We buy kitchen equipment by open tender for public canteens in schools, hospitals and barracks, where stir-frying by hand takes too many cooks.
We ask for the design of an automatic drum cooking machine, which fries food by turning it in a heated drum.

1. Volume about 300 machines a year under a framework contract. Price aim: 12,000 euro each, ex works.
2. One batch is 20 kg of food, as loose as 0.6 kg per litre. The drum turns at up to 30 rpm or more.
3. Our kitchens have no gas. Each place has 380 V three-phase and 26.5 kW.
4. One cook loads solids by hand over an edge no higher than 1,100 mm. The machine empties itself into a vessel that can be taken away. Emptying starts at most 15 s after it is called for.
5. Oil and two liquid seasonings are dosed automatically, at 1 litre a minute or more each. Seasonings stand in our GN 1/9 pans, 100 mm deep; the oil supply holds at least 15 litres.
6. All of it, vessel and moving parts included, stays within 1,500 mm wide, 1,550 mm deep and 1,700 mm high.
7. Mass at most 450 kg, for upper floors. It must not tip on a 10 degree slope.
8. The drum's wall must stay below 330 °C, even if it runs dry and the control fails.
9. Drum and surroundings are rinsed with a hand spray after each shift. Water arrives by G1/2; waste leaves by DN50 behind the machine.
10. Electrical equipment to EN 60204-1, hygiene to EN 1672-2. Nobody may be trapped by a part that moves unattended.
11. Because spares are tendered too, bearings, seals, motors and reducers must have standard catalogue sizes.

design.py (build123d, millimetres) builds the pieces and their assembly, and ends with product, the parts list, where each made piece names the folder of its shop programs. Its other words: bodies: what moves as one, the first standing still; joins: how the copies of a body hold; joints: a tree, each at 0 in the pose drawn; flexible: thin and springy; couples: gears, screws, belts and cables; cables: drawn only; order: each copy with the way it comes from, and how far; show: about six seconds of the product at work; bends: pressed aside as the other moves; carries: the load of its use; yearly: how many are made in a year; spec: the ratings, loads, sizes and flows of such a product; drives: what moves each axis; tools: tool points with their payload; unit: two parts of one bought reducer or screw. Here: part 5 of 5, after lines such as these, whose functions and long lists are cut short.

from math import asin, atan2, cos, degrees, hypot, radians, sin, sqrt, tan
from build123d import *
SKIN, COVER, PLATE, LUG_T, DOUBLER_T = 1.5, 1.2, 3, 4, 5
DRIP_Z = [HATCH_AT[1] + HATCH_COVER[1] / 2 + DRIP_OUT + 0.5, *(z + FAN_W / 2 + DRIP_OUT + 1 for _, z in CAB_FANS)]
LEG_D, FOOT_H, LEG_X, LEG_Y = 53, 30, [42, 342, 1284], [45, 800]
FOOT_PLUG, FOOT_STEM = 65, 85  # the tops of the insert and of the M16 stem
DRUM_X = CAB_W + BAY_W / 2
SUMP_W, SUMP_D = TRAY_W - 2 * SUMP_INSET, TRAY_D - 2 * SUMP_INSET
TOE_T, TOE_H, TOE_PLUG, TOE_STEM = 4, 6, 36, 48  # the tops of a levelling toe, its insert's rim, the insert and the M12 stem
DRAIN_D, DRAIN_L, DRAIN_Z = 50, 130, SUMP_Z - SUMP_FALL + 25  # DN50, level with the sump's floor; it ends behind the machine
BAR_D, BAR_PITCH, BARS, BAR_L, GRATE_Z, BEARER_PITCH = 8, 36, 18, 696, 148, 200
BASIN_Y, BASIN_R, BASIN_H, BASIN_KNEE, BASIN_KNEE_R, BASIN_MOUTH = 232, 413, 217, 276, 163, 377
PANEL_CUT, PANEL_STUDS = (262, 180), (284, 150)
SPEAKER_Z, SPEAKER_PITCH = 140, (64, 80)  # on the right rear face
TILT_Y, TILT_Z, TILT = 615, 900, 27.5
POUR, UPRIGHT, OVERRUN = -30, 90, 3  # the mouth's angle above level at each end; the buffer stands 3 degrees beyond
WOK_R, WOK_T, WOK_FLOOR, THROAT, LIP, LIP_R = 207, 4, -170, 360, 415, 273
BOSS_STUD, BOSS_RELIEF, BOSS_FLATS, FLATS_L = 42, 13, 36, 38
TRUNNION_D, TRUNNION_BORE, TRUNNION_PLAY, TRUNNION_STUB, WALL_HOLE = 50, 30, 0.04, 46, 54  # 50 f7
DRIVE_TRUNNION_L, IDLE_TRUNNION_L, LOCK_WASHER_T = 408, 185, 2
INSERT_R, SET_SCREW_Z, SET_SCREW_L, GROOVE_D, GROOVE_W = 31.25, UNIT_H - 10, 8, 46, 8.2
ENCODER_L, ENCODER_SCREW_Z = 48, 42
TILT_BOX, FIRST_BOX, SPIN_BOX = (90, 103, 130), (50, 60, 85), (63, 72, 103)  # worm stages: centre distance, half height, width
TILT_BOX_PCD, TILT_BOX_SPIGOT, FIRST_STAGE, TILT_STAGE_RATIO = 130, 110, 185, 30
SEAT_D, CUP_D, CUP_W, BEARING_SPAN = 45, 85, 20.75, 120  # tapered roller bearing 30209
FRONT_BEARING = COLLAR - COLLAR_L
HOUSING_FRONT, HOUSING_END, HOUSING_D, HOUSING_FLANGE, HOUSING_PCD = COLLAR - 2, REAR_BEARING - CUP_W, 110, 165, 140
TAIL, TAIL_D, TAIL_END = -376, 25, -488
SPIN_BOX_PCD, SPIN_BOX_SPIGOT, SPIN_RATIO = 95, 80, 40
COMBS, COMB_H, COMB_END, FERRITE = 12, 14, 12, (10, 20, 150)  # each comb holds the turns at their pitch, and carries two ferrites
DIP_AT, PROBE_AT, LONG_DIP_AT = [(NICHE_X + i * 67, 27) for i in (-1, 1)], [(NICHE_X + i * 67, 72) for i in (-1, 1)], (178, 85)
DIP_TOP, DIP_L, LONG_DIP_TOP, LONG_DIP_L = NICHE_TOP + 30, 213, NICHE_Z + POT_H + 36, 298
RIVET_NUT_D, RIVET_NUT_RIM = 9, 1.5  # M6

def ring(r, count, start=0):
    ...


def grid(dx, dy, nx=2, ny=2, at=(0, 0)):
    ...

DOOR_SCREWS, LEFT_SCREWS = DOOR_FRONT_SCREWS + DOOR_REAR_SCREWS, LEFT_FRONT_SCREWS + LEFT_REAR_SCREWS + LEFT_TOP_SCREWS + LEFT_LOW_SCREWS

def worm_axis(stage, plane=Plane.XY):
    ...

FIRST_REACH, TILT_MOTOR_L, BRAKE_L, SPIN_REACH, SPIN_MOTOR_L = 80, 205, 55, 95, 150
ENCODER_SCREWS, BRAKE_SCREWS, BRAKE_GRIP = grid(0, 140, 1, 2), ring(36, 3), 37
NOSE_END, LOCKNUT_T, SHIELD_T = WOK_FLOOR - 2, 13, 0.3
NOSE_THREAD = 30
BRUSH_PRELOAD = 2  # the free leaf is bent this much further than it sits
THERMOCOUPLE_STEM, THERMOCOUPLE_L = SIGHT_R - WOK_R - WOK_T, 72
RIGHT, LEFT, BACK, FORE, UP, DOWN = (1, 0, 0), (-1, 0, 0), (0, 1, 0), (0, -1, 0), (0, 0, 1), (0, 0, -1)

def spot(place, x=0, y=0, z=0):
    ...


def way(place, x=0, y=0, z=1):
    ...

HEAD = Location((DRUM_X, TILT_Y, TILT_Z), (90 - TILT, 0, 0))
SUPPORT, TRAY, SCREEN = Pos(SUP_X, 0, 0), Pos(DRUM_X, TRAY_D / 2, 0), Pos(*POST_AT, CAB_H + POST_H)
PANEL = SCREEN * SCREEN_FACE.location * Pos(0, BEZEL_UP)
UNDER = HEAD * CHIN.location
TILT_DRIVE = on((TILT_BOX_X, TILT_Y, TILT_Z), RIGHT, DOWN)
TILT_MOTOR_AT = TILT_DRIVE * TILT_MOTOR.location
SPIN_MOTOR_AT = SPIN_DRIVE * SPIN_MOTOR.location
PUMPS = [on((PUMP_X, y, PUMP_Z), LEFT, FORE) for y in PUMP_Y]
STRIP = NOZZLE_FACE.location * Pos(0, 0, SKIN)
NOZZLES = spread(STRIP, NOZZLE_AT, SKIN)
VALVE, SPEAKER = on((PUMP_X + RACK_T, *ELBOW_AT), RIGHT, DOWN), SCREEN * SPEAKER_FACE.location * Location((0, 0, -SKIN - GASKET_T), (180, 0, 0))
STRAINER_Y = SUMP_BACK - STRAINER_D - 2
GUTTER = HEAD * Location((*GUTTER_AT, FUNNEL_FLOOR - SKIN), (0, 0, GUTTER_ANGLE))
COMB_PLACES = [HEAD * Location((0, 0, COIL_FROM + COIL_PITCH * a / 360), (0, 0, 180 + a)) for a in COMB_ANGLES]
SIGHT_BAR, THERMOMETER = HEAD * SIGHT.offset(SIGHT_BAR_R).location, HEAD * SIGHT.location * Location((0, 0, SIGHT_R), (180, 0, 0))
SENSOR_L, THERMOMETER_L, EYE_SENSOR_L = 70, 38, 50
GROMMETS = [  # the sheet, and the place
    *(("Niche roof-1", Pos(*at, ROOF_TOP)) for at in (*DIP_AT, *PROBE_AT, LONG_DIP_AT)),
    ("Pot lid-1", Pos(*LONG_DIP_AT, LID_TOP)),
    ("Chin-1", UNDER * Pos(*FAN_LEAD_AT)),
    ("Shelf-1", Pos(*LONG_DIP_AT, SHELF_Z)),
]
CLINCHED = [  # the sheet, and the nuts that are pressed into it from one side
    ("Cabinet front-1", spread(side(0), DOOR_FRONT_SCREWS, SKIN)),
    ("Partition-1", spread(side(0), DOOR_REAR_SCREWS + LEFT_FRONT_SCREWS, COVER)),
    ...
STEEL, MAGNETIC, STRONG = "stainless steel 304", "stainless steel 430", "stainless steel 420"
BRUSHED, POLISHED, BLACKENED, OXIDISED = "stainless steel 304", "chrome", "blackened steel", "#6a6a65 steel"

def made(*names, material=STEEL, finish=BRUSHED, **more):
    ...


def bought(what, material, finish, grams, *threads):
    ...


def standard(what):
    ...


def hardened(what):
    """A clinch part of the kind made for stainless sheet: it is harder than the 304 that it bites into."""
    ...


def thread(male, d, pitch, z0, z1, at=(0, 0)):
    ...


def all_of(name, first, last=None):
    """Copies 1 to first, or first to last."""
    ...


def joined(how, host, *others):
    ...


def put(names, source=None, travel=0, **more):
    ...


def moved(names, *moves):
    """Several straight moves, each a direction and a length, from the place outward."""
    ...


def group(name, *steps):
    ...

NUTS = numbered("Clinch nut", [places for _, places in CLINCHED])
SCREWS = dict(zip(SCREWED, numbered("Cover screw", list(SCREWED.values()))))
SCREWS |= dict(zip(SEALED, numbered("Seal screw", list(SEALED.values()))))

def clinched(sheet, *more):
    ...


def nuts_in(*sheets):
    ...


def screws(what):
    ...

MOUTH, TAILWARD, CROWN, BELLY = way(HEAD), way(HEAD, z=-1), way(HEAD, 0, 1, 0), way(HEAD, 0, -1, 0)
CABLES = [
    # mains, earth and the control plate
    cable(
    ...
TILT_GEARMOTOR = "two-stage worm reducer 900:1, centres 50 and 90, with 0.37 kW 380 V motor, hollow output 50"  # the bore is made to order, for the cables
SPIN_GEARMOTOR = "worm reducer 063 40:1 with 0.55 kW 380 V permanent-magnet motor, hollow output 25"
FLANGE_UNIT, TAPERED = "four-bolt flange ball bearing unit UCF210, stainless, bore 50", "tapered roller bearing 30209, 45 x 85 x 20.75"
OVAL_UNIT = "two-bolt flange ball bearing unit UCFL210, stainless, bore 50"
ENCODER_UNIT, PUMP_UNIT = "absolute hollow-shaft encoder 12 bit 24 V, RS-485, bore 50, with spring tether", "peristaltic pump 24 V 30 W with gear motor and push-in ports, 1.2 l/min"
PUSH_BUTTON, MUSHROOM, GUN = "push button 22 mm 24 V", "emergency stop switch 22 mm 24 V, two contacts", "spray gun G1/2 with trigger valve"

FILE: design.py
TOUCH, ISOLATOR_UNIT = "touch panel 12.1 inch 24 V 12 W, RS-485", "isolator switch 380 V 63 A, three poles, for a 22 mm hole, with lockable handle"
SET_SCREW_THREADS = [{"male": False, "d": 8, "pitch": 1.25, "from": [INSERT_R, 0, z], "to": [TRUNNION_D / 2, 0, z]} for z in (SET_SCREW_Z, ENCODER_SCREW_Z)]
RAIL_MODULES = [
    "Breaker-1", "Supply breaker-1", "Motor breaker-1", "Contactor-1", "Safety relay-1", "Bus repeater-1", "Power supply-1", "Temperature limiter-1",
    "Terminals-1", "Limit relay-1",
]
TILT_UNIT = ["Tilt gearbox-1", "Tilt wheel-1", "Tilt worm-1", "Tilt rotor-1", "Tilt motor-1"]
SPIN_UNIT = ["Spin gearbox-1", "Spin wheel-1", "Spin rotor-1", "Spin motor-1"]
GUN_PARTS = ["Gun body-1", "Gun barrel-1", "Gun sleeve-1", "Gun trigger-1", "Gun knob-1", "Gun coupling-1"]
TRAY_LEGS, DIP_TUBES = [*all_of("Tray foot", 2), *all_of("Rear tray foot", 2)], [*all_of("Dip tube", 2), "Long dip tube-1"]
COMB_WAYS = [way(place, 1, 0, 0) for place in COMB_PLACES]
TILT_RANGE = [POUR - TILT, UPRIGHT - TILT]
TILT_WORM = TILT_DRIVE * worm_axis(TILT_BOX).location

product = {
    "name": "Automatic drum cooking machine",
    "yearly": 300,
    "pieces": {
        **made("Cabinet floor", "Cabinet front", "Cabinet wall", "Cabinet back", "Cabinet top", "Overhang floor", "Overhang back", "Nozzle plate", "Nozzle"),
        **made("Niche liner", "Niche side", "Niche floor", "Niche roof", "Shelf", "Left cover", "Rear cover", "Leg"),
        **made("Post plate", "Side drip rail", "Rear drip rail", "Screen plate", "Front post", "Spill collar"),
        **made("Partition", "Pump door", "Nozzle strip", "Sump back", "Rear tray foot", "Basin stop", "Vent guard", "Depth collar"),
        **made("Fan hood", "Fan hood top"),
        **made("Support front", "Support wall", "Support top", "Support floor", "Right cover"),
        **made("Long rail", "Top rail", "Cross rail", "Generator rail", "Corner post", "Drive post", "Support post", "Rear beam", "Back wall"),
        **made("Drive plate", "Idle plate", "Torque pin", "Cover ring"),
        **made("Long margin", "Side margin", "Sump", "Sump end", "Tray foot", "Drain", "Strainer", "Grate bearer", "Grate bar"),
        **made("Basin", finish=POLISHED),
        **made("Screen front", "Screen back", "Screen top", "Screen floor", "Screen hatch"),
        **made("Screen post", threads=[thread(True, 30, 1.5, -18, -4)]),
        **made("Dip tube", "Long dip tube", "Pump bracket"),
        **made("Control plate", material="galvanised steel DX51D", finish="zinc steel"),
        **made("Controller board", material="FR4", finish="green plastic"),
        **made("Drive trunnion", "Idle trunnion", "Trunnion flange", "Torque arm", "Cradle beam", "Cheek", "Bulkhead"),
        **made("Stop cam", "Cam hub", material="structural steel S355", finish="zinc steel"),
        **made(
            "Barrel", "Funnel", "Ring band", "Ring back", "Hood", "Hood side", "Hood lug", "Chin", "Chin side", "Chin back", "Cowl", "Cowl side", "Cowl lug",
        ),
        **made("Sensor holder", "Rear housing", "Rear housing end", "Rear housing rim", "Bearing housing", "Housing flange", "Drive bracket"),
        **made("Spin shaft", threads=[thread(True, 45, 1.5, TAIL, HOUSING_END), thread(False, 16, 2, NOSE_END, NOSE_END - NOSE_THREAD)]),
        **made("Wok boss", material=STRONG, finish=BLACKENED, threads=[thread(True, 16, 2, -BOSS_STUD, -5)]),
        **made("Wok", material=MAGNETIC, finish=OXIDISED, inside=BLACKENED),
        **made("Fin", material=MAGNETIC, finish=BLACKENED),
        **made("Pulse flag", "Backing cone", "Slinger", material=MAGNETIC, finish=OXIDISED),
        **made("Wok hub", finish=OXIDISED),
        **made("Clamp disc", material=MAGNETIC, finish=BLACKENED),
        **made("Rear coil ring", "Front coil ring", "Sensor bar", "Coil comb", material="phenolic laminate", finish="#b59a55 plastic"),
        **made("Tie rod", material="aluminium 6061-T6", finish="aluminium"),
        "Foot": bought("adjustable foot M16, 30 mm of travel", STEEL, BRUSHED, 170, thread(True, 16, 2, FOOT_H - 4, FOOT_STEM)),
        "Foot insert": bought("threaded insert M16 for 53 mm tube", STEEL, BRUSHED, 90, thread(False, 16, 2, FOOT_H - 4, FOOT_PLUG)),
        "Tray toe": bought("levelling foot M12, 30 mm of travel", STEEL, BRUSHED, 65, thread(True, 12, 1.75, TOE_T, TOE_STEM)),
        "Tray insert": bought("threaded insert M12 for 38 mm square tube", STEEL, BRUSHED, 70, thread(False, 12, 1.75, TOE_T, TOE_PLUG)),
        "Air filter": bought("washable mesh air filter 240 x 330 x 10", "aluminium 5052-H32", "aluminium", 220),
        "Cover gasket": bought("self-adhesive foam gasket 24 x 2, cut to size", "foam", "dark grey rubber", 25),
        "Rear gasket": bought("self-adhesive foam gasket 24 x 2, cut to 280 x 370", "foam", "dark grey rubber", 10),
        "Screen gasket": bought("self-adhesive foam gasket 24 x 2, cut to 230 x 220", "foam", "dark grey rubber", 7),
        "Speaker gasket": bought("self-adhesive foam gasket 76 x 92 x 2 with a 60 mm hole", "foam", "dark grey rubber", 1),
        "Entry plate": bought("membrane cable entry plate for an 86 x 36 cut-out, nine ways, IP65", "rubber EPDM", "grey rubber", 30),
        "Funnel drain": bought("weld elbow 16 x 1.5 with hose tail", STEEL, BRUSHED, 28),
        "Post nut": bought("locknut M30 x 1.5", STEEL, BRUSHED, 32, thread(False, 30, 1.5, 0, 10)),
        "Touch panel": bought(TOUCH, "ABS", "#38393b plastic", 1500, *(thread(True, 4, 0.7, 0, -9, at) for at in grid(*PANEL_STUDS))),
        "Display": bought(TOUCH, "glass", "#0b1440 plastic", 120),
        "Speaker": bought("waterproof speaker 66 mm 8 ohm 3 W, IP67, in its frame", "ABS", "black plastic", 85, *(thread(False, 4, 0.7, 0, 5, at) for at in grid(*SPEAKER_PITCH))),
        "Button": bought(PUSH_BUTTON, STEEL, POLISHED, 30, thread(True, 22, 1, 0, -16)),
        "Green cap": bought(PUSH_BUTTON, "PC", "#4c9a4a plastic", 2),
        "Red cap": bought(PUSH_BUTTON, "PC", "#e8383c plastic", 2),
        "Yellow cap": bought(PUSH_BUTTON, "PC", "#e0c414 plastic", 2),
        "Emergency stop": bought(MUSHROOM, "PA6", "black plastic", 40, thread(True, 22, 1, 0, -16)),
        "Stop mushroom": bought(MUSHROOM, "PC", "#e8383c plastic", 10),
        "Button nut": bought("panel nut M22 x 1", STEEL, BRUSHED, 5, thread(False, 22, 1, 0, 4)),
        "Small pan": bought("food pan GN 1/9, 100 deep", "PP", "white plastic", 120),
        "Oil pot": bought("oil container 17 l with drop handle", STEEL, BRUSHED, 2300),
        "Pot lid": bought("lid of the 17 l container", STEEL, POLISHED, 600),
        "Grommet": bought("grooved grommet 8 x 12 x 1.5", "silicone", "white plastic", 1),
        "Beam grommet": bought("grooved grommet 8 x 12 x 3", "silicone", "white plastic", 1),
        "Hose grommet": bought("grooved grommet 20 x 26 x 1.5", "silicone", "white plastic", 4),
        "Union": bought("push-in union for 8 mm tube, food grade", "stainless steel 316", BRUSHED, 15),
        "Level probe": bought("level sensor 24 V, 194 long", STEEL, BRUSHED, 55),
        "Pump": bought(PUMP_UNIT, "PA6", "#d9dde0 plastic", 480),
        "Pump rotor": bought(PUMP_UNIT, "steel C45", "steel", 220),
        "Gun body": bought(GUN, "PP", "#1238b0 plastic", 120),
        "Gun barrel": bought(GUN, "brass CW617N", POLISHED, 90),
        "Gun sleeve": bought(GUN, "rubber NBR", "#1238b0 plastic", 20),
        "Gun trigger": bought(GUN, "PA6", "#77787a plastic", 25),
        "Gun knob": bought(GUN, "brass CW617N", POLISHED, 12),
        "Gun coupling": bought(GUN, "brass CW617N", POLISHED, 40),
        "Gun clip": {**bought("spring clip for a 28 mm handle", "stainless spring steel 301", BRUSHED, 12), "flexible": True},
        "Wall elbow": bought("wall elbow G1/2 with its sealing washer", "brass CW617N", POLISHED, 190, thread(True, 21, 1.814, 0, -24)),
        "Water valve": bought("solenoid valve G1/2 24 V 6 W with backflow preventer", "brass CW617N", "brass", 520, thread(True, 21, 1.814, 0, -24)),
        "Pipe nut": bought("backnut G1/2", "brass CW617N", "brass", 15, thread(False, 21, 1.814, 0, 6)),
        "Mains gland": bought("cable gland M40 x 1.5 with strain relief", "PA6", "grey plastic", 55, thread(True, 40, 1.5, 0, -14)),
        "Gland nut": bought("locknut M40 x 1.5", "PA6", "grey plastic", 8, thread(False, 40, 1.5, 0, 7)),
        "Fan": bought("axial fan 120 x 38, 24 V 7 W, IP55", "PBT-GF30", "black plastic", 290),
        "Generator": bought("induction generator 380 V 25 kW, full bridge, RS-485, with thermal cut-out", "aluminium 5052-H32", "#9aa0a6 paint", 17000),
        "Rivet nut": bought("blind rivet nut M6, flat head", STEEL, BRUSHED, 4, thread(False, 6, 1, RIVET_NUT_RIM, -12)),
        "DIN rail": bought("DIN rail TS 35 x 7.5, 450 long", "galvanised steel DX51D", "zinc steel", 150),
        "Isolator": bought(ISOLATOR_UNIT, "PA6 V0", "#d9dde0 plastic", 300, thread(True, 22, 1, 0, 10)),
        "Isolator handle": bought(ISOLATOR_UNIT, "PA6 V0", "yellow plastic", 60, thread(False, 22, 1, 0, 12)),
        "Supply breaker": bought("circuit breaker 380 V 4 A, two poles", "PA6 V0", "#d9dde0 plastic", 220),
        "Motor breaker": bought("circuit breaker 380 V 10 A, three poles", "PA6 V0", "#d9dde0 plastic", 330),
        "Breaker": bought("circuit breaker 380 V 50 A with residual-current trip 30 mA type B, four poles", "PA6 V0", "#d9dde0 plastic", 520),
        "Contactor": bought("contactor 380 V 65 A, coil 24 V", "PA6 V0", "dark grey plastic", 900),
        "Safety relay": bought("safety relay 24 V, two channels, manual reset", "PA6 V0", "yellow plastic", 190),
        "Temperature limiter": bought(
            "safety temperature limiter 24 V to EN 14597, type K, thermal cut-out at 280 C with manual reset", "PA6 V0", "#d9dde0 plastic", 160,
        ),
        "Limit relay": bought("isolating relay 24 V, two channels", "PA6 V0", "green plastic", 60),
        "Bus repeater": bought("isolating RS-485 repeater 24 V", "PA6 V0", "green plastic", 90),
        "Power supply": bought("power supply 380 V to 24 V 10 A", "aluminium 5052-H32", "aluminium", 1000),
        "Terminals": bought("terminal blocks with earth and fuse terminals", "PA6 V0", "grey plastic", 200),
        "Mains filter": bought("mains filter 380 V 63 A", "aluminium 5052-H32", "aluminium", 1200),
        "Inverter": bought("variable-frequency motor driver 380 V 0.75 kW, RS-485", "PC-ABS V0", "dark grey plastic", 900),
        "Bearing unit": bought(FLANGE_UNIT, STEEL, "steel", 1700),
        "Bearing insert": bought(FLANGE_UNIT, "stainless steel 420", "steel", 800, SET_SCREW_THREADS[0]),
        "Idle bearing unit": bought(OVAL_UNIT, STEEL, "steel", 1400),
        "Idle bearing insert": bought(OVAL_UNIT, "stainless steel 420", "steel", 800, SET_SCREW_THREADS[0]),
        "Circlip": {**bought("circlip DIN 471 50 x 2", "stainless spring steel 301", "steel", 10), "flexible": True},
        "V-ring": bought("V-ring seal VA-50", "rubber NBR", "black rubber", 7),
        "Cable bush": bought("flanged bush 28 x 30 x 16", "PA6", "white plastic", 2),
        "Tilt key": bought("parallel key DIN 6885 A 14 x 9 x 160", "steel C45", "steel", 155),
        "Nose key": bought("parallel key DIN 6885 A 10 x 8 x 28", "stainless steel 316", "steel", 16),
        "Tail key": bought("parallel key DIN 6885 A 8 x 7 x 70", "steel C45", "steel", 30),
        "Buffer": bought("buffer sleeve 28 x 36 x 16", "rubber NBR", "black rubber", 7),
        "Limit switch": bought("inductive proximity sensor 24 V, 40 x 26 x 22, 10 mm range", "PBT-GF30", "yellow plastic", 35),
        "Tilt gearbox": bought(
            TILT_GEARMOTOR, "aluminium A380", "#3f6ea8 paint", 9000,
            *(thread(False, 10, 1.5, TILT_BOX[2] / 2, TILT_BOX[2] / 2 - 20, at) for at in ring(TILT_BOX_PCD / 2, 4, 45)),
            *(thread(False, 6, 1, -TILT_BOX[2] / 2, 14 - TILT_BOX[2] / 2, at) for at in ENCODER_SCREWS),
        ),
        "Tilt wheel": bought(TILT_GEARMOTOR, "phosphor bronze", "bronze", 5200),
        "Tilt worm": bought(TILT_GEARMOTOR, "case-hardening steel 16MnCr5", "steel", 2600),
        "Tilt rotor": bought(TILT_GEARMOTOR, "steel C45", "steel", 2300),
        "Tilt motor": bought(
            TILT_GEARMOTOR, "aluminium A380", "#3f6ea8 paint", 4500, *(thread(False, 4, 0.7, TILT_MOTOR_L, TILT_MOTOR_L - 12, at) for at in BRAKE_SCREWS),
        ),
        "Tilt brake": bought("spring-applied motor brake 24 V 20 W, 4 N m, with cover", "mild steel S235", "dark grey paint", 1700),
        "Encoder": bought(ENCODER_UNIT, "aluminium 6061-T6", "black paint", 450),
        "Encoder hub": bought(ENCODER_UNIT, STEEL, "steel", 350, SET_SCREW_THREADS[1]),
        "Spin gearbox": bought(
            SPIN_GEARMOTOR, "aluminium A380", "#3f6ea8 paint", 3400,
            *(thread(False, 8, 1.25, i * SPIN_BOX[2] / 2, i * (SPIN_BOX[2] / 2 - 16), at) for i in (-1, 1) for at in ring(SPIN_BOX_PCD / 2, 4, 45)),
        ),
        "Spin wheel": bought(SPIN_GEARMOTOR, "phosphor bronze", "bronze", 2100),
        "Spin rotor": bought(SPIN_GEARMOTOR, "steel C45", "steel", 1700),
        "Spin motor": bought(SPIN_GEARMOTOR, "aluminium A380", "black paint", 3000),
        "Bearing cup": bought(TAPERED, "bearing steel 100Cr6", "steel", 160),
        "Bearing cone": bought(TAPERED, "bearing steel 100Cr6", "steel", 320),
        "Shaft seal": bought("radial shaft seal 55 x 85 x 10", "rubber FKM", "brown rubber", 40),
        "Grease shield": bought("Nilos ring for bearing 30209", "galvanised steel DX51D", "zinc steel", 9),
        "Bracket bush": bought("anti-vibration bush 22 x 16 x 10, 50 Shore", "rubber NBR", "black rubber", 2),
        "Bracket sleeve": bought("flanged spacer 10 x 6.4 x 14 for it", STEEL, BRUSHED, 10),
        "Earth brush": {**bought(f"shaft earthing contact, silver-plated leaf spring, {BRUSH_PRELOAD} mm of preload", "stainless spring steel 301", "steel", 5), "flexible": True},
        "Brush spacer": bought("spacer 14 x 9 x 7", STEEL, BRUSHED, 5),
        "Boss seal": bought("graphite gasket 30 x 17 x 1.5, food grade, to 450 C", "graphite", "dark grey plastic", 1),
        "Locknut": bought("self-locking nut GUK M45 x 1.5", "steel C45", "steel", 120, thread(False, 45, 1.5, 0, LOCKNUT_T)),
        "Thermometer": bought(
            "infrared temperature sensor 24 V, M12 x 1, close focus, 0 to 400 C as 2 to 10 V", STEEL, BRUSHED, 40, thread(True, 12, 1, 0, 8 - THERMOMETER_L),
        ),
        "Pulse sensor": bought("inductive proximity sensor 24 V, M12 x 1, 4 mm range, to 180 C", STEEL, BRUSHED, 40, thread(True, 12, 1, 0, 8 - SENSOR_L)),
        "Thermocouple": bought(
            "temperature sensor type K with sprung sliding tip and ceramic stem, M12 x 1, to 450 C", STEEL, BRUSHED, 35,
            thread(True, 12, 1, -THERMOCOUPLE_STEM, 8 - THERMOCOUPLE_L),
        ),
        "Sight tube": bought("ceramic tube 8 x 6 x 26", "alumina", "white plastic", 2),
        "Presence sensor": bought("photoelectric sensor 24 V, M18 x 1, 500 mm range", "PBT-GF30", "#47604c plastic", 25, thread(True, 18, 1, 0, 8 - EYE_SENSOR_L)),
        "Basin sensor": bought("photoelectric sensor 24 V, M18 x 1, 50 mm range, IP69K", STEEL, BRUSHED, 45, thread(True, 18, 1, 0, 8 - EYE_SENSOR_L)),
        "Basin sensor nut": bought("panel nut M18 x 1", STEEL, BRUSHED, 7, thread(False, 18, 1, 0, 4)),
        "Junction box": bought("sensor junction box, six ways", "PBT-GF30", "yellow plastic", 90),
        "Thermal switch": bought("thermal switch 150 C, 24 V", "PPS-GF40", "white plastic", 3),
        "Coil cable": bought("Litz cable 16 mm2 in silicone, 3 kV, 26 m", "copper", "#c8702e rubber", 4850),
        "Coil former": bought("mica tube 454 x 3, with two sight holes", "mica", "#c9b78f plastic", 3460),
        "Insulation": bought("silica mat 6 mm, sealed in PTFE-coated glass cloth", "felt", "white fabric", 750),
        "Ferrite bar": bought("ferrite bar 150 x 20 x 10", "ferrite", "dark grey plastic", 144),
        "Clinch nut": hardened("CLINCH M4"),
        "Standoff": standard("STANDOFF M3x12"),
        "Earth stud": hardened("STUD M6x16"),
        "Earth nut": standard("ISO4032 M6"),
        "Earth screw": standard("ISO4762 M6x10"),
        "Earth washer": standard("ISO7089 M6"),
        "Panel nut": standard("ISO4032 M4"),
        "Ring stud": hardened("STUD M4x12"),
        "Ring nut": standard("ISO4032 M4"),
        "Pulse sensor nut": standard("ISO4035 M12x1"),
        "Thermometer nut": standard("ISO4035 M12x1"),
        "Cover screw": standard("ISO7380 M4x6"),
        "Seal screw": standard("ISO7380 M4x8"),
        "Left cover screw": standard("ISO7380 M4x8"),
        "Tray screw": standard("ISO7380 M5x12"),
        "Pump screw": standard("ISO7380 M4x8"),
        "Rim screw": standard("ISO7380 M4x8"),
        "Ring screw": standard("ISO7380 M5x12"),
        "Bulkhead screw": standard("ISO7380 M6x16"),
        "Board screw": standard("ISO7045 M3x6"),
        "Cabinet fan screw": standard("TAPPING 5.5x13"),
        "Head fan screw": standard("ISO4762 M4x45"),
        "Brake screw": standard("ISO4762 M4x45"),
        "Switch screw": standard("ISO4762 M4x16"),
        "Generator screw": standard("ISO4762 M6x16"),
        "Plate screw": standard("ISO4762 M6x16"),
        "Encoder screw": standard("ISO4762 M6x12"),
        "Junction screw": standard("ISO4762 M6x12"),
        "Bracket screw": standard("ISO4762 M6x25"),
        "Brush screw": standard("ISO4762 M8x20"),
        "Gearbox screw": standard("ISO4762 M8x16"),
        "Cage screw": standard("ISO4762 M6x20"),
        "Cage washer": bought("thick washer DIN 7349, 6.4 x 17 x 3", STEEL, BRUSHED, 5),
        "Trunnion washer": bought("wedge-lock washer 10.7 x 16.6 x 2", "stainless steel 316", BRUSHED, 2),
        "Bearing washer": standard("ISO7089 M12"),
        "Housing screw": standard("ISO4762 M10x20"),
        "Trunnion screw": standard("ISO4762 M10x25"),
        "Arm screw": standard("ISO4762 M10x25"),
        "Bearing bolt": standard("ISO4017 M12x30"),
        "Rod screw": standard("ISO10642 M8x25"),
        "Idle washer": standard("ISO7089 M16"),
        "Idle bolt": standard("ISO4017 M16x30"),
        "Set screw": standard("ISO4026 M8x8"),
    },
    "bodies": {
        "frame": ["Cabinet floor-1"],
        "head": [
            "Cradle beam-1", *all_of("Cheek", 2), "Drive trunnion-1", "Idle trunnion-1", *all_of("Trunnion flange", 2), *all_of("Trunnion screw", 12),
            *all_of("Trunnion washer", 12), *all_of("Cable bush", 2),
            "Bearing insert-1", "Idle bearing insert-1", *all_of("Set screw", 3), *all_of("V-ring", 2), "Tilt key-1", "Stop cam-1", "Cam hub-1", "Tilt wheel-1",
            "Circlip-1", "Encoder hub-1",
            "Bulkhead-1", *all_of("Bulkhead screw", 4), "Barrel-1", "Funnel-1", "Ring band-1", "Ring back-1", "Hood-1", *all_of("Hood side", 2),
            *all_of("Hood lug", 2), "Vent guard-1", "Funnel drain-1", "Hose grommet-2",
            "Chin-1", *all_of("Chin side", 2), "Chin back-1", *nuts_in("Chin-1", "Bulkhead-1"), "Cowl-1", *all_of("Cowl side", 2), *all_of("Cowl lug", 2),
            *all_of("Fan", 3, 4), *all_of("Head fan screw", 8),
            *(name for what in ("hood, left", "hood, right", "cowl, left", "cowl, right") for name in SCREWS[what]), "Spill collar-1", "Ring stud-1",
            "Ring nut-1", *all_of("Ring screw", 3),
            "Grommet-7", "Sensor holder-1", "Presence sensor-1", "Rear housing-1", "Rear housing end-1", "Rear housing rim-1", *all_of("Rim screw", 8),
            "Earth screw-1", "Earth washer-1", "Junction box-1", "Junction screw-1", "Bearing housing-1", "Housing flange-1", *all_of("Housing screw", 6),
            *all_of("Bearing cup", 2), "Shaft seal-1",
            "Drive bracket-1", *all_of("Bracket screw", 4), "Spin gearbox-1", "Spin motor-1", *all_of("Gearbox screw", 4),
            *all_of("Bracket bush", 8), *all_of("Bracket sleeve", 4), "Earth brush-1", "Brush spacer-1", "Brush screw-1", "Thermocouple-1", *all_of("Sight tube", 2),
            "Sensor bar-1", "Thermometer-1", *all_of("Thermometer nut", 4), "Pulse sensor-1", *all_of("Pulse sensor nut", 2), "Thermal switch-1",
            "Rear coil ring-1", "Front coil ring-1", *all_of("Tie rod", 6), *all_of("Rod screw", 12), *all_of("Cage washer", 4), *all_of("Cage screw", 4),
            "Coil former-1", "Insulation-1", "Coil cable-1", *all_of("Coil comb", COMBS), *all_of("Ferrite bar", 2 * COMBS),
        ],
        "wok": [
            "Wok-1", "Fin-1", "Pulse flag-1", "Clamp disc-1", "Backing cone-1", "Slinger-1", "Wok boss-1", "Boss seal-1",
            "Wok hub-1", "Spin shaft-1", "Nose key-1", "Tail key-1", *all_of("Bearing cone", 2), "Grease shield-1", "Locknut-1", "Spin wheel-1",
        ],
        "tilt worm": ["Tilt worm-1"],
        "tilt rotor": ["Tilt rotor-1"],
        "spin rotor": ["Spin rotor-1"],
        **{f"pump {k}": [f"Pump rotor-{k}"] for k in (1, 2, 3)},
    },
    "joins": [  # all welds are TIG, stitched on long hidden seams; the grate's bars are resistance welded
        # Screws of the drives, the spindle and the head that have no lock washer go in with thread locker
        *(join for (host, _), names in zip(CLINCHED, NUTS) for join in joined("press", host, names)),
        *joined("weld", "Cabinet floor-1", all_of("Leg", 4), all_of("Long rail", 2), "Cabinet wall-1", "Cabinet front-1", "Cabinet back-1"),
        *joined("weld", "Rear beam-1", all_of("Long rail", 3), "Corner post-1", "Leg-2", "Leg-4", "Leg-6"),
        *joined("weld", "Long rail-1", "Cross rail-1", all_of("Generator rail", 2), "Niche floor-1"),
        *joined("weld", "Long rail-2", "Cross rail-1", all_of("Generator rail", 2), all_of("Drive post", 2)),
        *joined("weld", "Top rail-1", "Corner post-1", all_of("Cross rail", 2, 3)),
        *joined("weld", "Top rail-2", all_of("Drive post", 2), all_of("Cross rail", 2, 3)),
        *joined("weld", "Post plate-1", "Cross rail-2", "Cabinet front-1"),
        *joined("weld", "Drive plate-1", all_of("Drive post", 2), "Torque pin-1"),
        *joined(
            "weld", "Cabinet wall-1", all_of("Drive post", 2), "Cabinet front-1", "Cabinet back-1", "Cabinet top-1", "Cover ring-1", "Rear beam-1",
            "Overhang back-1",
        ),
        *joined("weld", "Cabinet front-1", "Cabinet top-1", "Niche liner-1", "Overhang floor-1", "Nozzle plate-1"),
        *joined("weld", "Cabinet back-1", "Cabinet top-1", all_of("Rear drip rail", len(DRIP_Z))),
        ["Side drip rail-1", "Cabinet top-1", "weld"],
        ["Overhang back-1", "Nozzle plate-1", "weld"],
        *joined("weld", "Nozzle strip-1", all_of("Nozzle", 3)),
        *joined("weld", "Partition-1", "Cabinet floor-1", "Cabinet wall-1", "Cabinet top-1"),
        ["Entry plate-1", "Partition-1", "press"], ["Cover gasket-1", "Left cover-1", "glue"],
        ["Rear gasket-1", "Rear cover-1", "glue"], ["Screen gasket-1", "Screen hatch-1", "glue"], ["Speaker gasket-1", "Speaker-1", "glue"],
        *([f"Fan hood top-{k}", f"Fan hood-{k}", "weld"] for k in (1, 2)),
        *joined("weld", "Niche liner-1", "Niche side-1", "Niche floor-1", "Niche roof-1", "Shelf-1"),

        *joined("weld", "Niche side-1", "Cabinet front-1", "Niche floor-1", "Niche roof-1", "Shelf-1"),
        *joined("weld", "Niche roof-1", "Pump bracket-1"),
        *joined("weld", "Support floor-1", all_of("Leg", 5, 6), "Long rail-3", "Support wall-1", "Support front-1"),
        *joined("weld", "Long rail-3", all_of("Support post", 2), "Front post-1"),
        *joined("weld", "Idle plate-1", all_of("Support post", 2)),
        *joined("weld", "Support wall-1", all_of("Support post", 2), "Front post-1", "Support front-1", "Support top-1", "Cover ring-2", "Rear beam-1"),
        *joined("weld", "Support front-1", "Support top-1"),
        ["Long margin-2", "Back wall-1", "weld"],
        *joined("weld", "Sump-1", all_of("Sump end", 2), "Long margin-1", "Sump back-1", TRAY_LEGS),
        *joined("weld", "Sump back-1", all_of("Sump end", 2), "Long margin-2", "Drain-1"),
        *([f"Tray insert-{k}", name, "weld"] for k, name in enumerate(TRAY_LEGS, 1)),
        *(join for k in (1, 2) for join in joined("weld", f"Side margin-{k}", all_of("Long margin", 2), f"Sump end-{k}")),
        *(join for bearer in all_of("Grate bearer", 4) for join in joined("weld", bearer, all_of("Grate bar", BARS))),
        *joined("rests", "Sump-1", "Strainer-1", all_of("Grate bearer", 4)),
        # The basin is slid in by hand, to its stops. There the fan cover passes 6 over its rim.
        *(["Basin-1", bar, "rests"] for bar in all_of("Grate bar", 9)),
        ["Basin stop-1", "Grate bearer-2", "weld"], ["Basin stop-2", "Grate bearer-3", "weld"],
        *([f"Foot insert-{k}", f"Leg-{k}", "weld"] for k in range(1, 7)),
        *([f"Leg-{k}", f"Long rail-{(k + 1) // 2}", "weld"] for k in range(1, 7)),
        *joined("weld", "Cross rail-1", "Leg-1", "Leg-3"),
        *([f"Rivet nut-{k}", f"Generator rail-{2 - k % 2}", "crimp"] for k in range(1, 5)),
        *([f"Rivet nut-{k}", f"Drive post-{1 + (k < 7)}", "crimp"] for k in range(5, 9)),
        *joined("weld", "Screen floor-1", "Screen post-1", "Screen plate-1", "Screen front-1", "Screen back-1"),
        ["Screen plate-1", "Screen post-1", "weld"],
        ["Screen post-1", "Cabinet top-1", "glue"],  # bedded in silicone; its nut holds it
        *joined("weld", "Screen top-1", "Screen front-1", "Screen back-1"),
        *joined("rests", "Shelf-1", all_of("Small pan", 2)),
        ["Oil pot-1", "Niche floor-1", "rests"], ["Pot lid-1", "Oil pot-1", "rests"],
        *([f"Grommet-{k}", host, "press"] for k, (host, _) in enumerate(GROMMETS, 1)),
        *joined("press", "Rear beam-1", all_of("Beam grommet", 4)),
        ["Hose grommet-1", "Cabinet floor-1", "press"], ["Hose grommet-2", "Barrel-1", "press"],
        *([f"Depth collar-{k}", name, "weld"] for k, name in enumerate(DIP_TUBES, 1)),
        *([name, f"Grommet-{k}", "press"] for k, name in zip((1, 2, 3, 4, 6), (*all_of("Dip tube", 2), *all_of("Level probe", 2), "Long dip tube-1"))),
        *([f"Union-{k}", name, "press"] for k, name in enumerate(("Long dip tube-1", *all_of("Dip tube", 2), *all_of("Nozzle", 3)), 1)),  # a collet and an O-ring grip the tube
        ["Gun body-1", "Gun clip-1", "clamp"],
        ["Earth stud-1", "Cabinet back-1", "press"], ["Ring stud-1", "Funnel-1", "press"],
        *joined("press", "Control plate-1", all_of("Standoff", 6)),
        *joined("snap", "DIN rail-1", RAIL_MODULES),
        ["Display-1", "Touch panel-1", "glue"],
        ["Presence sensor-1", "Sensor holder-1", "glue"],  # thread sealant
        ["Cam hub-1", "Stop cam-1", "weld"],
        ["Buffer-1", "Torque pin-1", "press"], ["Circlip-1", "Drive trunnion-1", "snap"],
        ["V-ring-1", "Drive trunnion-1", "press"], ["V-ring-2", "Idle trunnion-1", "press"],
        ["Cable bush-1", "Drive trunnion-1", "press"], ["Cable bush-2", "Idle trunnion-1", "press"],
        ["Trunnion flange-1", "Drive trunnion-1", "weld"], ["Trunnion flange-2", "Idle trunnion-1", "weld"],
        *joined("weld", "Cradle beam-1", all_of("Cheek", 2)),
        *joined("weld", "Barrel-1", "Bulkhead-1", all_of("Hood lug", 2), "Chin-1", all_of("Chin side", 2), "Chin back-1"),
        *joined("weld", "Chin-1", all_of("Chin side", 2), "Chin back-1", all_of("Cowl lug", 2), "Sensor holder-1"),
        *joined("weld", "Hood-1", all_of("Hood side", 2), "Vent guard-1"),
        *joined("weld", "Cowl-1", all_of("Cowl side", 2)),
        *joined("weld", "Ring band-1", "Funnel-1", "Ring back-1"),
        *joined("weld", "Funnel-1", "Spill collar-1", "Funnel drain-1"),
        *joined("weld", "Rear housing-1", "Rear housing end-1", "Rear housing rim-1"),
        ["Housing flange-1", "Bearing housing-1", "weld"],
        *joined("press", "Bearing housing-1", all_of("Bearing cup", 2), "Shaft seal-1"),
        *joined("press", "Spin shaft-1", all_of("Bearing cone", 2)),
        *joined("weld", "Wok-1", "Fin-1", "Wok hub-1", "Backing cone-1", "Slinger-1", "Clamp disc-1"),
        *joined("weld", "Wok hub-1", "Backing cone-1", "Pulse flag-1"),
        *joined(
            "glue", "Coil former-1", "Rear coil ring-1", "Front coil ring-1", "Insulation-1", "Thermal switch-1", all_of("Coil comb", COMBS),
            all_of("Sight tube", 2),
        ),
        *(join for k in range(1, COMBS + 1) for join in joined("glue", f"Coil comb-{k}", all_of("Ferrite bar", 2 * k - 1, 2 * k))),
        *joined("glue", "Sensor bar-1", "Rear coil ring-1", "Front coil ring-1"),
        ["Coil cable-1", "Coil former-1", "linked"],
    ],
    "joints": [
        {"name": "tilt", "type": "hinge", "on": "frame", "moves": "head", "at": spot(HEAD), "axis": LEFT, "range": TILT_RANGE},
        {"name": "spin", "type": "hinge", "on": "head", "moves": "wok", "at": spot(HEAD, z=FRONT_BEARING - BEARING_SPAN / 2), "axis": MOUTH},
        {"name": "tilt worm", "type": "hinge", "on": "frame", "moves": "tilt worm", "at": spot(TILT_WORM), "axis": way(TILT_WORM)},
        {"name": "tilt rotor", "type": "hinge", "on": "frame", "moves": "tilt rotor", "at": spot(TILT_MOTOR_AT), "axis": way(TILT_MOTOR_AT)},
        {"name": "spin rotor", "type": "hinge", "on": "head", "moves": "spin rotor", "at": spot(SPIN_MOTOR_AT), "axis": way(SPIN_MOTOR_AT)},
        *({"name": f"pump {k}", "type": "hinge", "on": "frame", "moves": f"pump {k}", "at": spot(pump), "axis": LEFT} for k, pump in enumerate(PUMPS, 1)),
    ],
    "couples": [
        {"follows": "tilt worm", "drive": "tilt", "ratio": TILT_STAGE_RATIO, "between": ["Tilt worm-1", "Tilt wheel-1"], "unit": True},
        {"follows": "tilt rotor", "drive": "tilt worm", "ratio": TILT_STAGE_RATIO, "between": ["Tilt rotor-1", "Tilt worm-1"], "unit": True},
        {"follows": "spin rotor", "drive": "spin", "ratio": SPIN_RATIO, "between": ["Spin rotor-1", "Spin wheel-1"], "unit": True},
    ],
    "bends": [["Earth brush-1", "Spin shaft-1"]],
    "drives": [  # tilt: 2.5 N m x 900 x 0.3, and the reducer's rating; spin: 3.5 N m x 40 x 0.68
        {"joint": "tilt", "by": ["Tilt motor-1", "Tilt rotor-1"], "rated": 500, "peak": 680, "speed": 9.3, "brake": True},
        {"joint": "spin", "by": ["Spin motor-1", "Spin rotor-1"], "rated": 95, "peak": 140, "speed": 225, "brake": False},
        *({"joint": f"pump {k}", "by": [f"Pump-{k}", f"Pump rotor-{k}"], "rated": 0.6, "peak": 1.2, "speed": 1800, "brake": False} for k in (1, 2, 3)),
    ],
    "tools": [{"on": "Wok-1", "at": spot(HEAD, 0, -LIP_R, LIP), "payload_kg": 20}],  # the pouring lip
    "carries": [{"on": ["Wok-1"], "newtons": 200}],
    "cables": CABLES,
    "order": [
        # the welded frame
        clinched("Cabinet floor-1"),
        put("@Cabinet floor-1"),
        put(all_of("Leg", 4), DOWN, 20),
        put(all_of("Long rail", 2), UP, 60),
        put(["Rear beam-1", "Cross rail-1", *all_of("Generator rail", 2)], UP, 60),
        put(["Corner post-1", *all_of("Drive post", 2)], UP, 60),
        group("drive plate", put("Drive plate-1"), put("Torque pin-1", LEFT, 30)),
        put("@drive plate", RIGHT, 150),
        clinched("Partition-1"),
        put("@Partition-1", UP, 1100),
        put(all_of("Top rail", 2), UP, 50),
        put(all_of("Cross rail", 2, 3), UP, 60),
        clinched("Pump bracket-1"),
        group(
            "niche", put("Niche liner-1"), put("Niche side-1", RIGHT, 20), put("Shelf-1", FORE, 340), put("Niche floor-1", DOWN, 20),
            put("Niche roof-1", UP, 20), put("@Pump bracket-1", UP, 20),
        ),
        put("@niche", FORE, 340),
        clinched("Cabinet wall-1", put("Cover ring-1", RIGHT, 20)),
        put("@Cabinet wall-1", RIGHT, 30),
        clinched("Cabinet back-1", put(["Earth stud-1", *all_of("Rear drip rail", len(DRIP_Z))], BACK, 30)),
        put("@Cabinet back-1", BACK, 70),
        clinched("Cabinet front-1"),
        put("@Cabinet front-1", FORE, 100),
        put("Post plate-1", UP, 20),
        put("Overhang floor-1", DOWN, 30),
        clinched("Nozzle plate-1", put("Overhang back-1", BACK, 30)),
        put("@Nozzle plate-1", BACK, 800),
        clinched("Cabinet top-1"),
        put("@Cabinet top-1", UP, 70),
        put("Side drip rail-1", LEFT, 20),
        clinched("Support floor-1"), clinched("Support wall-1", put("Cover ring-2", LEFT, 20)), clinched("Support front-1"), clinched("Support top-1"),
        group(
            "support", put("@Support floor-1"), put(all_of("Leg", 5, 6), DOWN, 20), put("Long rail-3", UP, 60),
            put([*all_of("Support post", 2), "Front post-1"], UP, 30), put("Idle plate-1", LEFT, 30),
            put("@Support wall-1", UP, 900), put("@Support front-1", FORE, 100), put("@Support top-1", UP, 70),
        ),
        put("@support", RIGHT, 60),
        group("rim", put(all_of("Long margin", 2)), put("Side margin-1", LEFT, 80), put("Side margin-2", RIGHT, 80)),
        group(
            "tray", put("Sump-1"), put("Sump end-1", LEFT, 20), put("Sump end-2", RIGHT, 20), put("Sump back-1", BACK, 20), put("Drain-1", BACK, 20),
            put(TRAY_LEGS, DOWN, 20), put(all_of("Tray insert", 4), DOWN, 40), put("@rim", UP, 50), put("Back wall-1", BACK, 20),
            put(all_of("Tray toe", 4), DOWN, 50),
        ),
        put(all_of("Foot insert", 6), DOWN, 60), put(all_of("Foot", 6), DOWN, 100),
        put("@tray", FORE, 900), put(all_of("Tray screw", 3), FORE, 15),
        # the head's shell, hoisted between the towers
        group("cradle", put("Cradle beam-1"), put("Cheek-1", LEFT, 20), put("Cheek-2", RIGHT, 20)),
        clinched(
            "Chin-1", put("Chin side-1", LEFT, 20), put("Chin side-2", RIGHT, 20), put("Chin back-1", TAILWARD, 20), put(all_of("Cowl lug", 2), way(UNDER), 20),
            put("Sensor holder-1", MOUTH, 20),
        ),
        clinched("Bulkhead-1"),
        group(
            "shell", put("Barrel-1"), put("@Bulkhead-1", TAILWARD, 20), put(all_of("Hood lug", 2), CROWN, 80), put("@Chin-1", BELLY, 120),
            put("@cradle", MOUTH, 600), put(all_of("Bulkhead screw", 4), TAILWARD, 30),
        ),
        put(["Bearing unit-1", "Bearing insert-1"], LEFT, 400), put(all_of("Bearing washer", 4), LEFT, 400), put(all_of("Bearing bolt", 4), LEFT, 400),
        put(["Idle bearing unit-1", "Idle bearing insert-1"], RIGHT, 100), put(all_of("Idle washer", 2), RIGHT, 100), put(all_of("Idle bolt", 2), RIGHT, 100),
        put(all_of("V-ring", 2), UP, 400),
        put("@shell", UP, 1000),
        group("drive trunnion", put("Drive trunnion-1"), put("Trunnion flange-1", RIGHT, 30)),
        moved("@drive trunnion", (RIGHT, DRIVE_TRUNNION_L + 20), (MOUTH, 1000)),
        *(moved(all_of(name, 6), (RIGHT, 40), (MOUTH, 1000)) for name in ("Trunnion washer", "Trunnion screw")),
        group("idle trunnion", put("Idle trunnion-1"), put("Trunnion flange-2", LEFT, 30)),
        moved("@idle trunnion", (LEFT, IDLE_TRUNNION_L + 100), (MOUTH, 1000)),
        *(moved(all_of(name, 7, 12), (LEFT, 40), (MOUTH, 1000)) for name in ("Trunnion washer", "Trunnion screw")),
        put("Set screw-1", FORE, 20), put("Set screw-2", BACK, 20), put("Cable bush-2", RIGHT, 40),
        *(
            moved(name, (inward, 60), (MOUTH, 1000))
            for name, inward in (("Earth washer-1", RIGHT), ("Earth screw-1", RIGHT), ("Junction box-1", LEFT), ("Junction screw-1", LEFT))
        ),
        # the spindle and its drive
        group(
            "spindle", put("Bearing housing-1"), put("Housing flange-1", TAILWARD, 140), put(["Bearing cup-1", "Bearing cone-1"], MOUTH, 60),
            put("Shaft seal-1", MOUTH, 30), put("Spin shaft-1", MOUTH, 320),
            put(["Bearing cup-2", "Bearing cone-2"], TAILWARD, 170), put("Grease shield-1", TAILWARD, 150), put("Locknut-1", TAILWARD, 150),
            put(["Nose key-1", "Tail key-1"], CROWN, 100),
        ),
        put("@spindle", TAILWARD, 700),
        put(all_of("Housing screw", 6), MOUTH, 40),
        put("Pulse sensor-1", TAILWARD, 700), put("Pulse sensor nut-1", MOUTH, 1200), put("Pulse sensor nut-2", TAILWARD, 700),
        group(
            "spin drive", put(SPIN_UNIT), put("Drive bracket-1", MOUTH, 30), put(all_of("Gearbox screw", 4), MOUTH, 200),
            put(all_of("Bracket bush", 4), MOUTH, 20), put(all_of("Bracket bush", 5, 8), TAILWARD, 20), put(all_of("Bracket sleeve", 4), TAILWARD, 30),
        ),
        put("@spin drive", TAILWARD, 700),
        put(all_of("Bracket screw", 4), TAILWARD, 700),
        *(put(name, TAILWARD, 30) for name in ("Brush spacer-1", "Earth brush-1", "Brush screw-1")),
        group("rear housing", put("Rear housing-1"), put("Rear housing end-1", TAILWARD, 20), put("Rear housing rim-1", MOUTH, 20)),
        put("@rear housing", TAILWARD, 500),
        put(all_of("Rim screw", 8), TAILWARD, 500),
        # the coil, the front ring and the wok
        group(
            "thermometer", put("Sensor bar-1"), put(["Thermometer-1", "Thermocouple-1"], way(SIGHT_BAR), 70),
            put(["Thermometer nut-1", "Thermometer nut-3"], way(THERMOMETER), 50), put(["Thermometer nut-2", "Thermometer nut-4"], way(SIGHT_BAR), 30),
        ),
        group(
            "coil", put("Coil former-1"), put("Insulation-1", MOUTH, 400), put(all_of("Sight tube", 2), way(SIGHT_BAR), 30),
            put("Coil cable-1", in_place="wound"), *(put(f"Coil comb-{k}", out, 20) for k, out in enumerate(COMB_WAYS, 1)),
            *(put(f"Ferrite bar-{k + 1}", COMB_WAYS[k // 2], 20) for k in range(2 * COMBS)), put("Thermal switch-1", RIGHT, 20),
            put("Rear coil ring-1", TAILWARD, 30), put(all_of("Tie rod", 6), MOUTH, 450), put(all_of("Rod screw", 6), TAILWARD, 40),
            put("Front coil ring-1", MOUTH, 30), put(all_of("Rod screw", 7, 12), MOUTH, 40), put("@thermometer", way(SIGHT_BAR), 80),
        ),
        put("@coil", MOUTH, 1300),
        put(all_of("Cage washer", 4), MOUTH, 1300), put(all_of("Cage screw", 4), MOUTH, 1300),
        group(
            "front ring", put("Ring band-1"), put("Ring back-1", TAILWARD, 20), put("Funnel-1", MOUTH, 130), put(["Spill collar-1", "Ring stud-1"], MOUTH, 130),
            put(["Ring nut-1", "Funnel drain-1"], TAILWARD, 30),
        ),
        put("Hose grommet-2", way(GUTTER, 1, 0, 0), 30),
        moved("@front ring", (MOUTH, 100), (CROWN, 900)),
        put(all_of("Ring screw", 3), MOUTH, 15),
        group(
            "wok", put("Wok-1"), put(["Fin-1", "Clamp disc-1"], MOUTH, 600), put("Slinger-1", TAILWARD, 430), put("Wok hub-1", TAILWARD, 20),
            put("Backing cone-1", TAILWARD, 40), put("Pulse flag-1", TAILWARD, 20),
        ),
        put("@wok", MOUTH, 1200),
        put("Boss seal-1", MOUTH, 1200), put("Wok boss-1", MOUTH, 1200),
        put("Presence sensor-1", MOUTH, 700), put("Grommet-7", way(UNDER), 60),
        put(all_of("Fan", 3, 4), way(UNDER), 60), put(all_of("Head fan screw", 8), way(UNDER), 60),
        group("cowl", put("Cowl-1"), put("Cowl side-1", LEFT, 20), put("Cowl side-2", RIGHT, 20)),
        moved("@cowl", (way(UNDER), 50), (FORE, 900)),
        screws("cowl, left"), screws("cowl, right"),
        group("hood", put("Hood-1"), put("Hood side-1", LEFT, 20), put("Hood side-2", RIGHT, 20), put("Vent guard-1", TAILWARD, 20)),
        put("@hood", CROWN, 300),
        screws("hood, left"), screws("hood, right"),
        # the cabinet's inside
        moved(all_of("Beam grommet", 2), (UP, 60), (FORE, 100), (LEFT, 400)), moved(all_of("Beam grommet", 3, 4), (UP, 60), (FORE, 50), (RIGHT, 100)),
        put(["Hose grommet-1", "Air filter-1"], DOWN, 30), screws("air filter"), put("Entry plate-1", FORE, 20),
        put("Basin sensor-1", LEFT, 70), put("Basin sensor nut-1", LEFT, 20), put("Basin sensor nut-2", RIGHT, 80),
        put("Earth nut-1", FORE, 30),
        moved(all_of("Fan", 2), (FORE, 150), (LEFT, 400)), put(all_of("Cabinet fan screw", 8), BACK, 30),
        put("Wall elbow-1", RIGHT, 40), moved("Pipe nut-1", (LEFT, 60), (UP, 220), (LEFT, 400)),
        put("Mains gland-1", BACK, 40), moved("Gland nut-1", (FORE, 100), (LEFT, 200)),
        put(all_of("Rivet nut", 4), UP, 30), put(all_of("Rivet nut", 5, 8), LEFT, 350), put("Generator-1", LEFT, 340),
        put(all_of("Generator screw", 4), UP, 30),
        clinched("Control plate-1", put(all_of("Standoff", 6), RIGHT, 20)),
        group(
            "control plate", put("@Control plate-1"), put("DIN rail-1", LEFT, 20), screws("rail"),
            put(RAIL_MODULES, LEFT, 150),
            put(["Mains filter-1", *all_of("Inverter", 2)], LEFT, 150), screws("ears"), put("Controller board-1", LEFT, 150),
            put(all_of("Board screw", 6), LEFT, 150),
        ),
        moved("@control plate", (LEFT, 45), (FORE, 10), (LEFT, 330)),
        put(all_of("Plate screw", 4), LEFT, 350),
        moved("Water valve-1", (RIGHT, 30), (UP, 220), (LEFT, 400)), put("Pipe nut-2", LEFT, 220),
        moved("Isolator-1", (FORE, 100), (LEFT, 200)), put("Isolator handle-1", BACK, 30),
        put(all_of("Limit switch", 2), LEFT, 350), put(all_of("Switch screw", 4), LEFT, 350),
        put("Buffer-1", LEFT, 350),
        put("Tilt key-1", CROWN, 30),
        group("cam", put("Stop cam-1"), put("Cam hub-1", LEFT, 30)),
        put("@cam", LEFT, 350),
        group(
            "tilt drive", put(TILT_UNIT), put("Tilt brake-1", way(TILT_MOTOR_AT), 40), put(all_of("Brake screw", 3), way(TILT_MOTOR_AT), 70),
            put("Torque arm-1", RIGHT, 30), put(all_of("Arm screw", 4), RIGHT, 40),
        ),
        put("@tilt drive", LEFT, 350), put("Circlip-1", LEFT, 200),
        put(["Encoder-1", "Encoder hub-1"], LEFT, 200), put(all_of("Encoder screw", 2), LEFT, 200), put("Set screw-3", UP, 20), put("Cable bush-1", LEFT, 120),
        *(put([f"Pump-{k}", f"Pump rotor-{k}"], LEFT, 320) for k in (1, 2, 3)), put(all_of("Pump screw", 6), LEFT, 220),
        group("nozzles", put("Nozzle strip-1"), put(all_of("Nozzle", 3), way(STRIP), 30), put(all_of("Union", 4, 6), way(STRIP, z=-1), 30)),
        put("@nozzles", way(STRIP), 60), screws("nozzle strip"),
        put("Gun clip-1", RIGHT, 40), moved(SCREWS["gun clip"], (RIGHT, 12), (DOWN, 30), (FORE, 200)), put(GUN_PARTS, UP, 120),
        clinched("Screen back-1"),
        group("speaker", put("Speaker-1"), put("Speaker gasket-1", way(SPEAKER, z=-1), 20)),
        group("screen hatch", put("Screen hatch-1"), put("Screen gasket-1", FORE, 20)),
        group(
            "screen", put("Screen floor-1"), put("Screen post-1", DOWN, 20), put("Screen plate-1", UP, 20), put("Screen front-1", UP, 20),
            put("@Screen back-1", BACK, 100), put("Screen top-1", UP, 20),
            moved("@speaker", (way(SPEAKER), 10), (LEFT, 110), (BACK, 150)), screws("speaker"),
            put(["Touch panel-1", "Display-1"], way(PANEL), 60),
            *(moved(f"Panel nut-{k}", (way(PANEL, z=-1), 60), (way(PANEL, -x, -y, 0), 1), (BACK, 200)) for k, (x, y) in enumerate(grid(*PANEL_STUDS), 1)),
            put("@screen hatch", BACK, 50), screws("screen hatch"),
        ),
        put("@screen", UP, 40), moved("Post nut-1", (DOWN, 100), (BACK, 60), (LEFT, 400)),
        *(put([f"Button-{k}", f"{colour} cap-1"], FORE, 60) for k, colour in enumerate(("Green", "Red", "Yellow"), 1)),
        put(["Emergency stop-1", "Stop mushroom-1"], FORE, 60), moved(all_of("Button nut", 4), (BACK, 95), (DOWN, 60), (LEFT, 400)),
        put(["Button-4", "Green cap-2"], FORE, 60), moved("Button nut-5", (BACK, 95), (LEFT, 450)),
        # containers, covers, grate and basin
        put(all_of("Small pan", 2), FORE, 200), put([*all_of("Grommet", 5), "Grommet-8"], UP, 20),
        *(group(name, put(name), put(f"Depth collar-{k}", UP, 30)) for k, name in enumerate(DIP_TUBES, 1)),
        moved(["@Dip tube-1", "@Dip tube-2"], (UP, 205), (BACK, 56), (LEFT, 400)), moved(all_of("Level probe", 2), (UP, 200), (BACK, 11), (LEFT, 400)),
        moved(all_of("Union", 2, 3), (UP, 60), (BACK, 55.5), (LEFT, 400)),
        group("oil pot", put("Oil pot-1"), put("Pot lid-1", UP, 20), put("Grommet-6", UP, 20), put("@Long dip tube-1", UP, 320)),
        put("@oil pot", FORE, 330), moved("Union-1", (UP, 20), (FORE, 200)),
        group("left cover", put("Left cover-1"), put("Cover gasket-1", RIGHT, 20)),
        put(["@left cover", "Pump door-1"], LEFT, 20), put(all_of("Left cover screw", len(LEFT_SCREWS)), LEFT, 15), screws("pump door"),
        group("rear cover", put("Rear cover-1"), put("Rear gasket-1", FORE, 20)),
        put("Right cover-1", RIGHT, 20), screws("right cover"), put("@rear cover", BACK, 20), screws("rear cover"),
        *(group(f"fan hood {k}", put(f"Fan hood-{k}"), put(f"Fan hood top-{k}", UP, 20)) for k in (1, 2)),
        put(["@fan hood 1", "@fan hood 2"], BACK, 80), screws("fan hoods"),
        moved("Strainer-1", (UP, 3), (FORE, 60), (UP, 150), (FORE, 700)),
        group("grate", put(all_of("Grate bearer", 4)), put(all_of("Grate bar", BARS), UP, 20), put(all_of("Basin stop", 2), UP, 60)),
        moved("@grate", (UP, 110), (FORE, 760)),
        moved("Basin-1", (UP, 8), (FORE, 700)),
    ],
    "show": [
        {"move": {"tilt": 35}, "seconds": 1},
        {"move": {"tilt": 0, "spin": 180, "pump 1": 720}, "seconds": 1.2},
        {"move": {"spin": 720, "pump 2": 720, "pump 3": 720}, "seconds": 2, "steady": True},
        {"move": {"tilt": TILT_RANGE[0], "spin": 900}, "seconds": 1.5},
        {"move": {"tilt": 0, "spin": 1080}, "seconds": 1},
    ],
    "spec": {
        "grams": 320000,
        "volts": 380,
        "watts": 26500,
        "hot": {"Wok-1": 250},
        "flows": [
            {"of": "water", "bar": 0, "in": spot(TRAY, 0, STRAINER_Y - 20, DRAIN_Z), "out": spot(TRAY, 0, SUMP_D / 2 + DRAIN_L - 3, DRAIN_Z), "bore": 5},
            {"of": "oil", "bar": 1, "in": [*LONG_DIP_AT, LONG_DIP_TOP - LONG_DIP_L + 6], "out": spot(NOZZLES[0], z=4), "bore": 3},
        ],
        "loads": [
            {"joint": "tilt", "newton_metres": 400},
            {"joint": "spin", "newton_metres": 80},
            {"on": "Basin-1", "newtons": 200, "way": DOWN, "at": [DRUM_X, BASIN_Y, GRATE_Z + COVER]},
        ],
    },
}
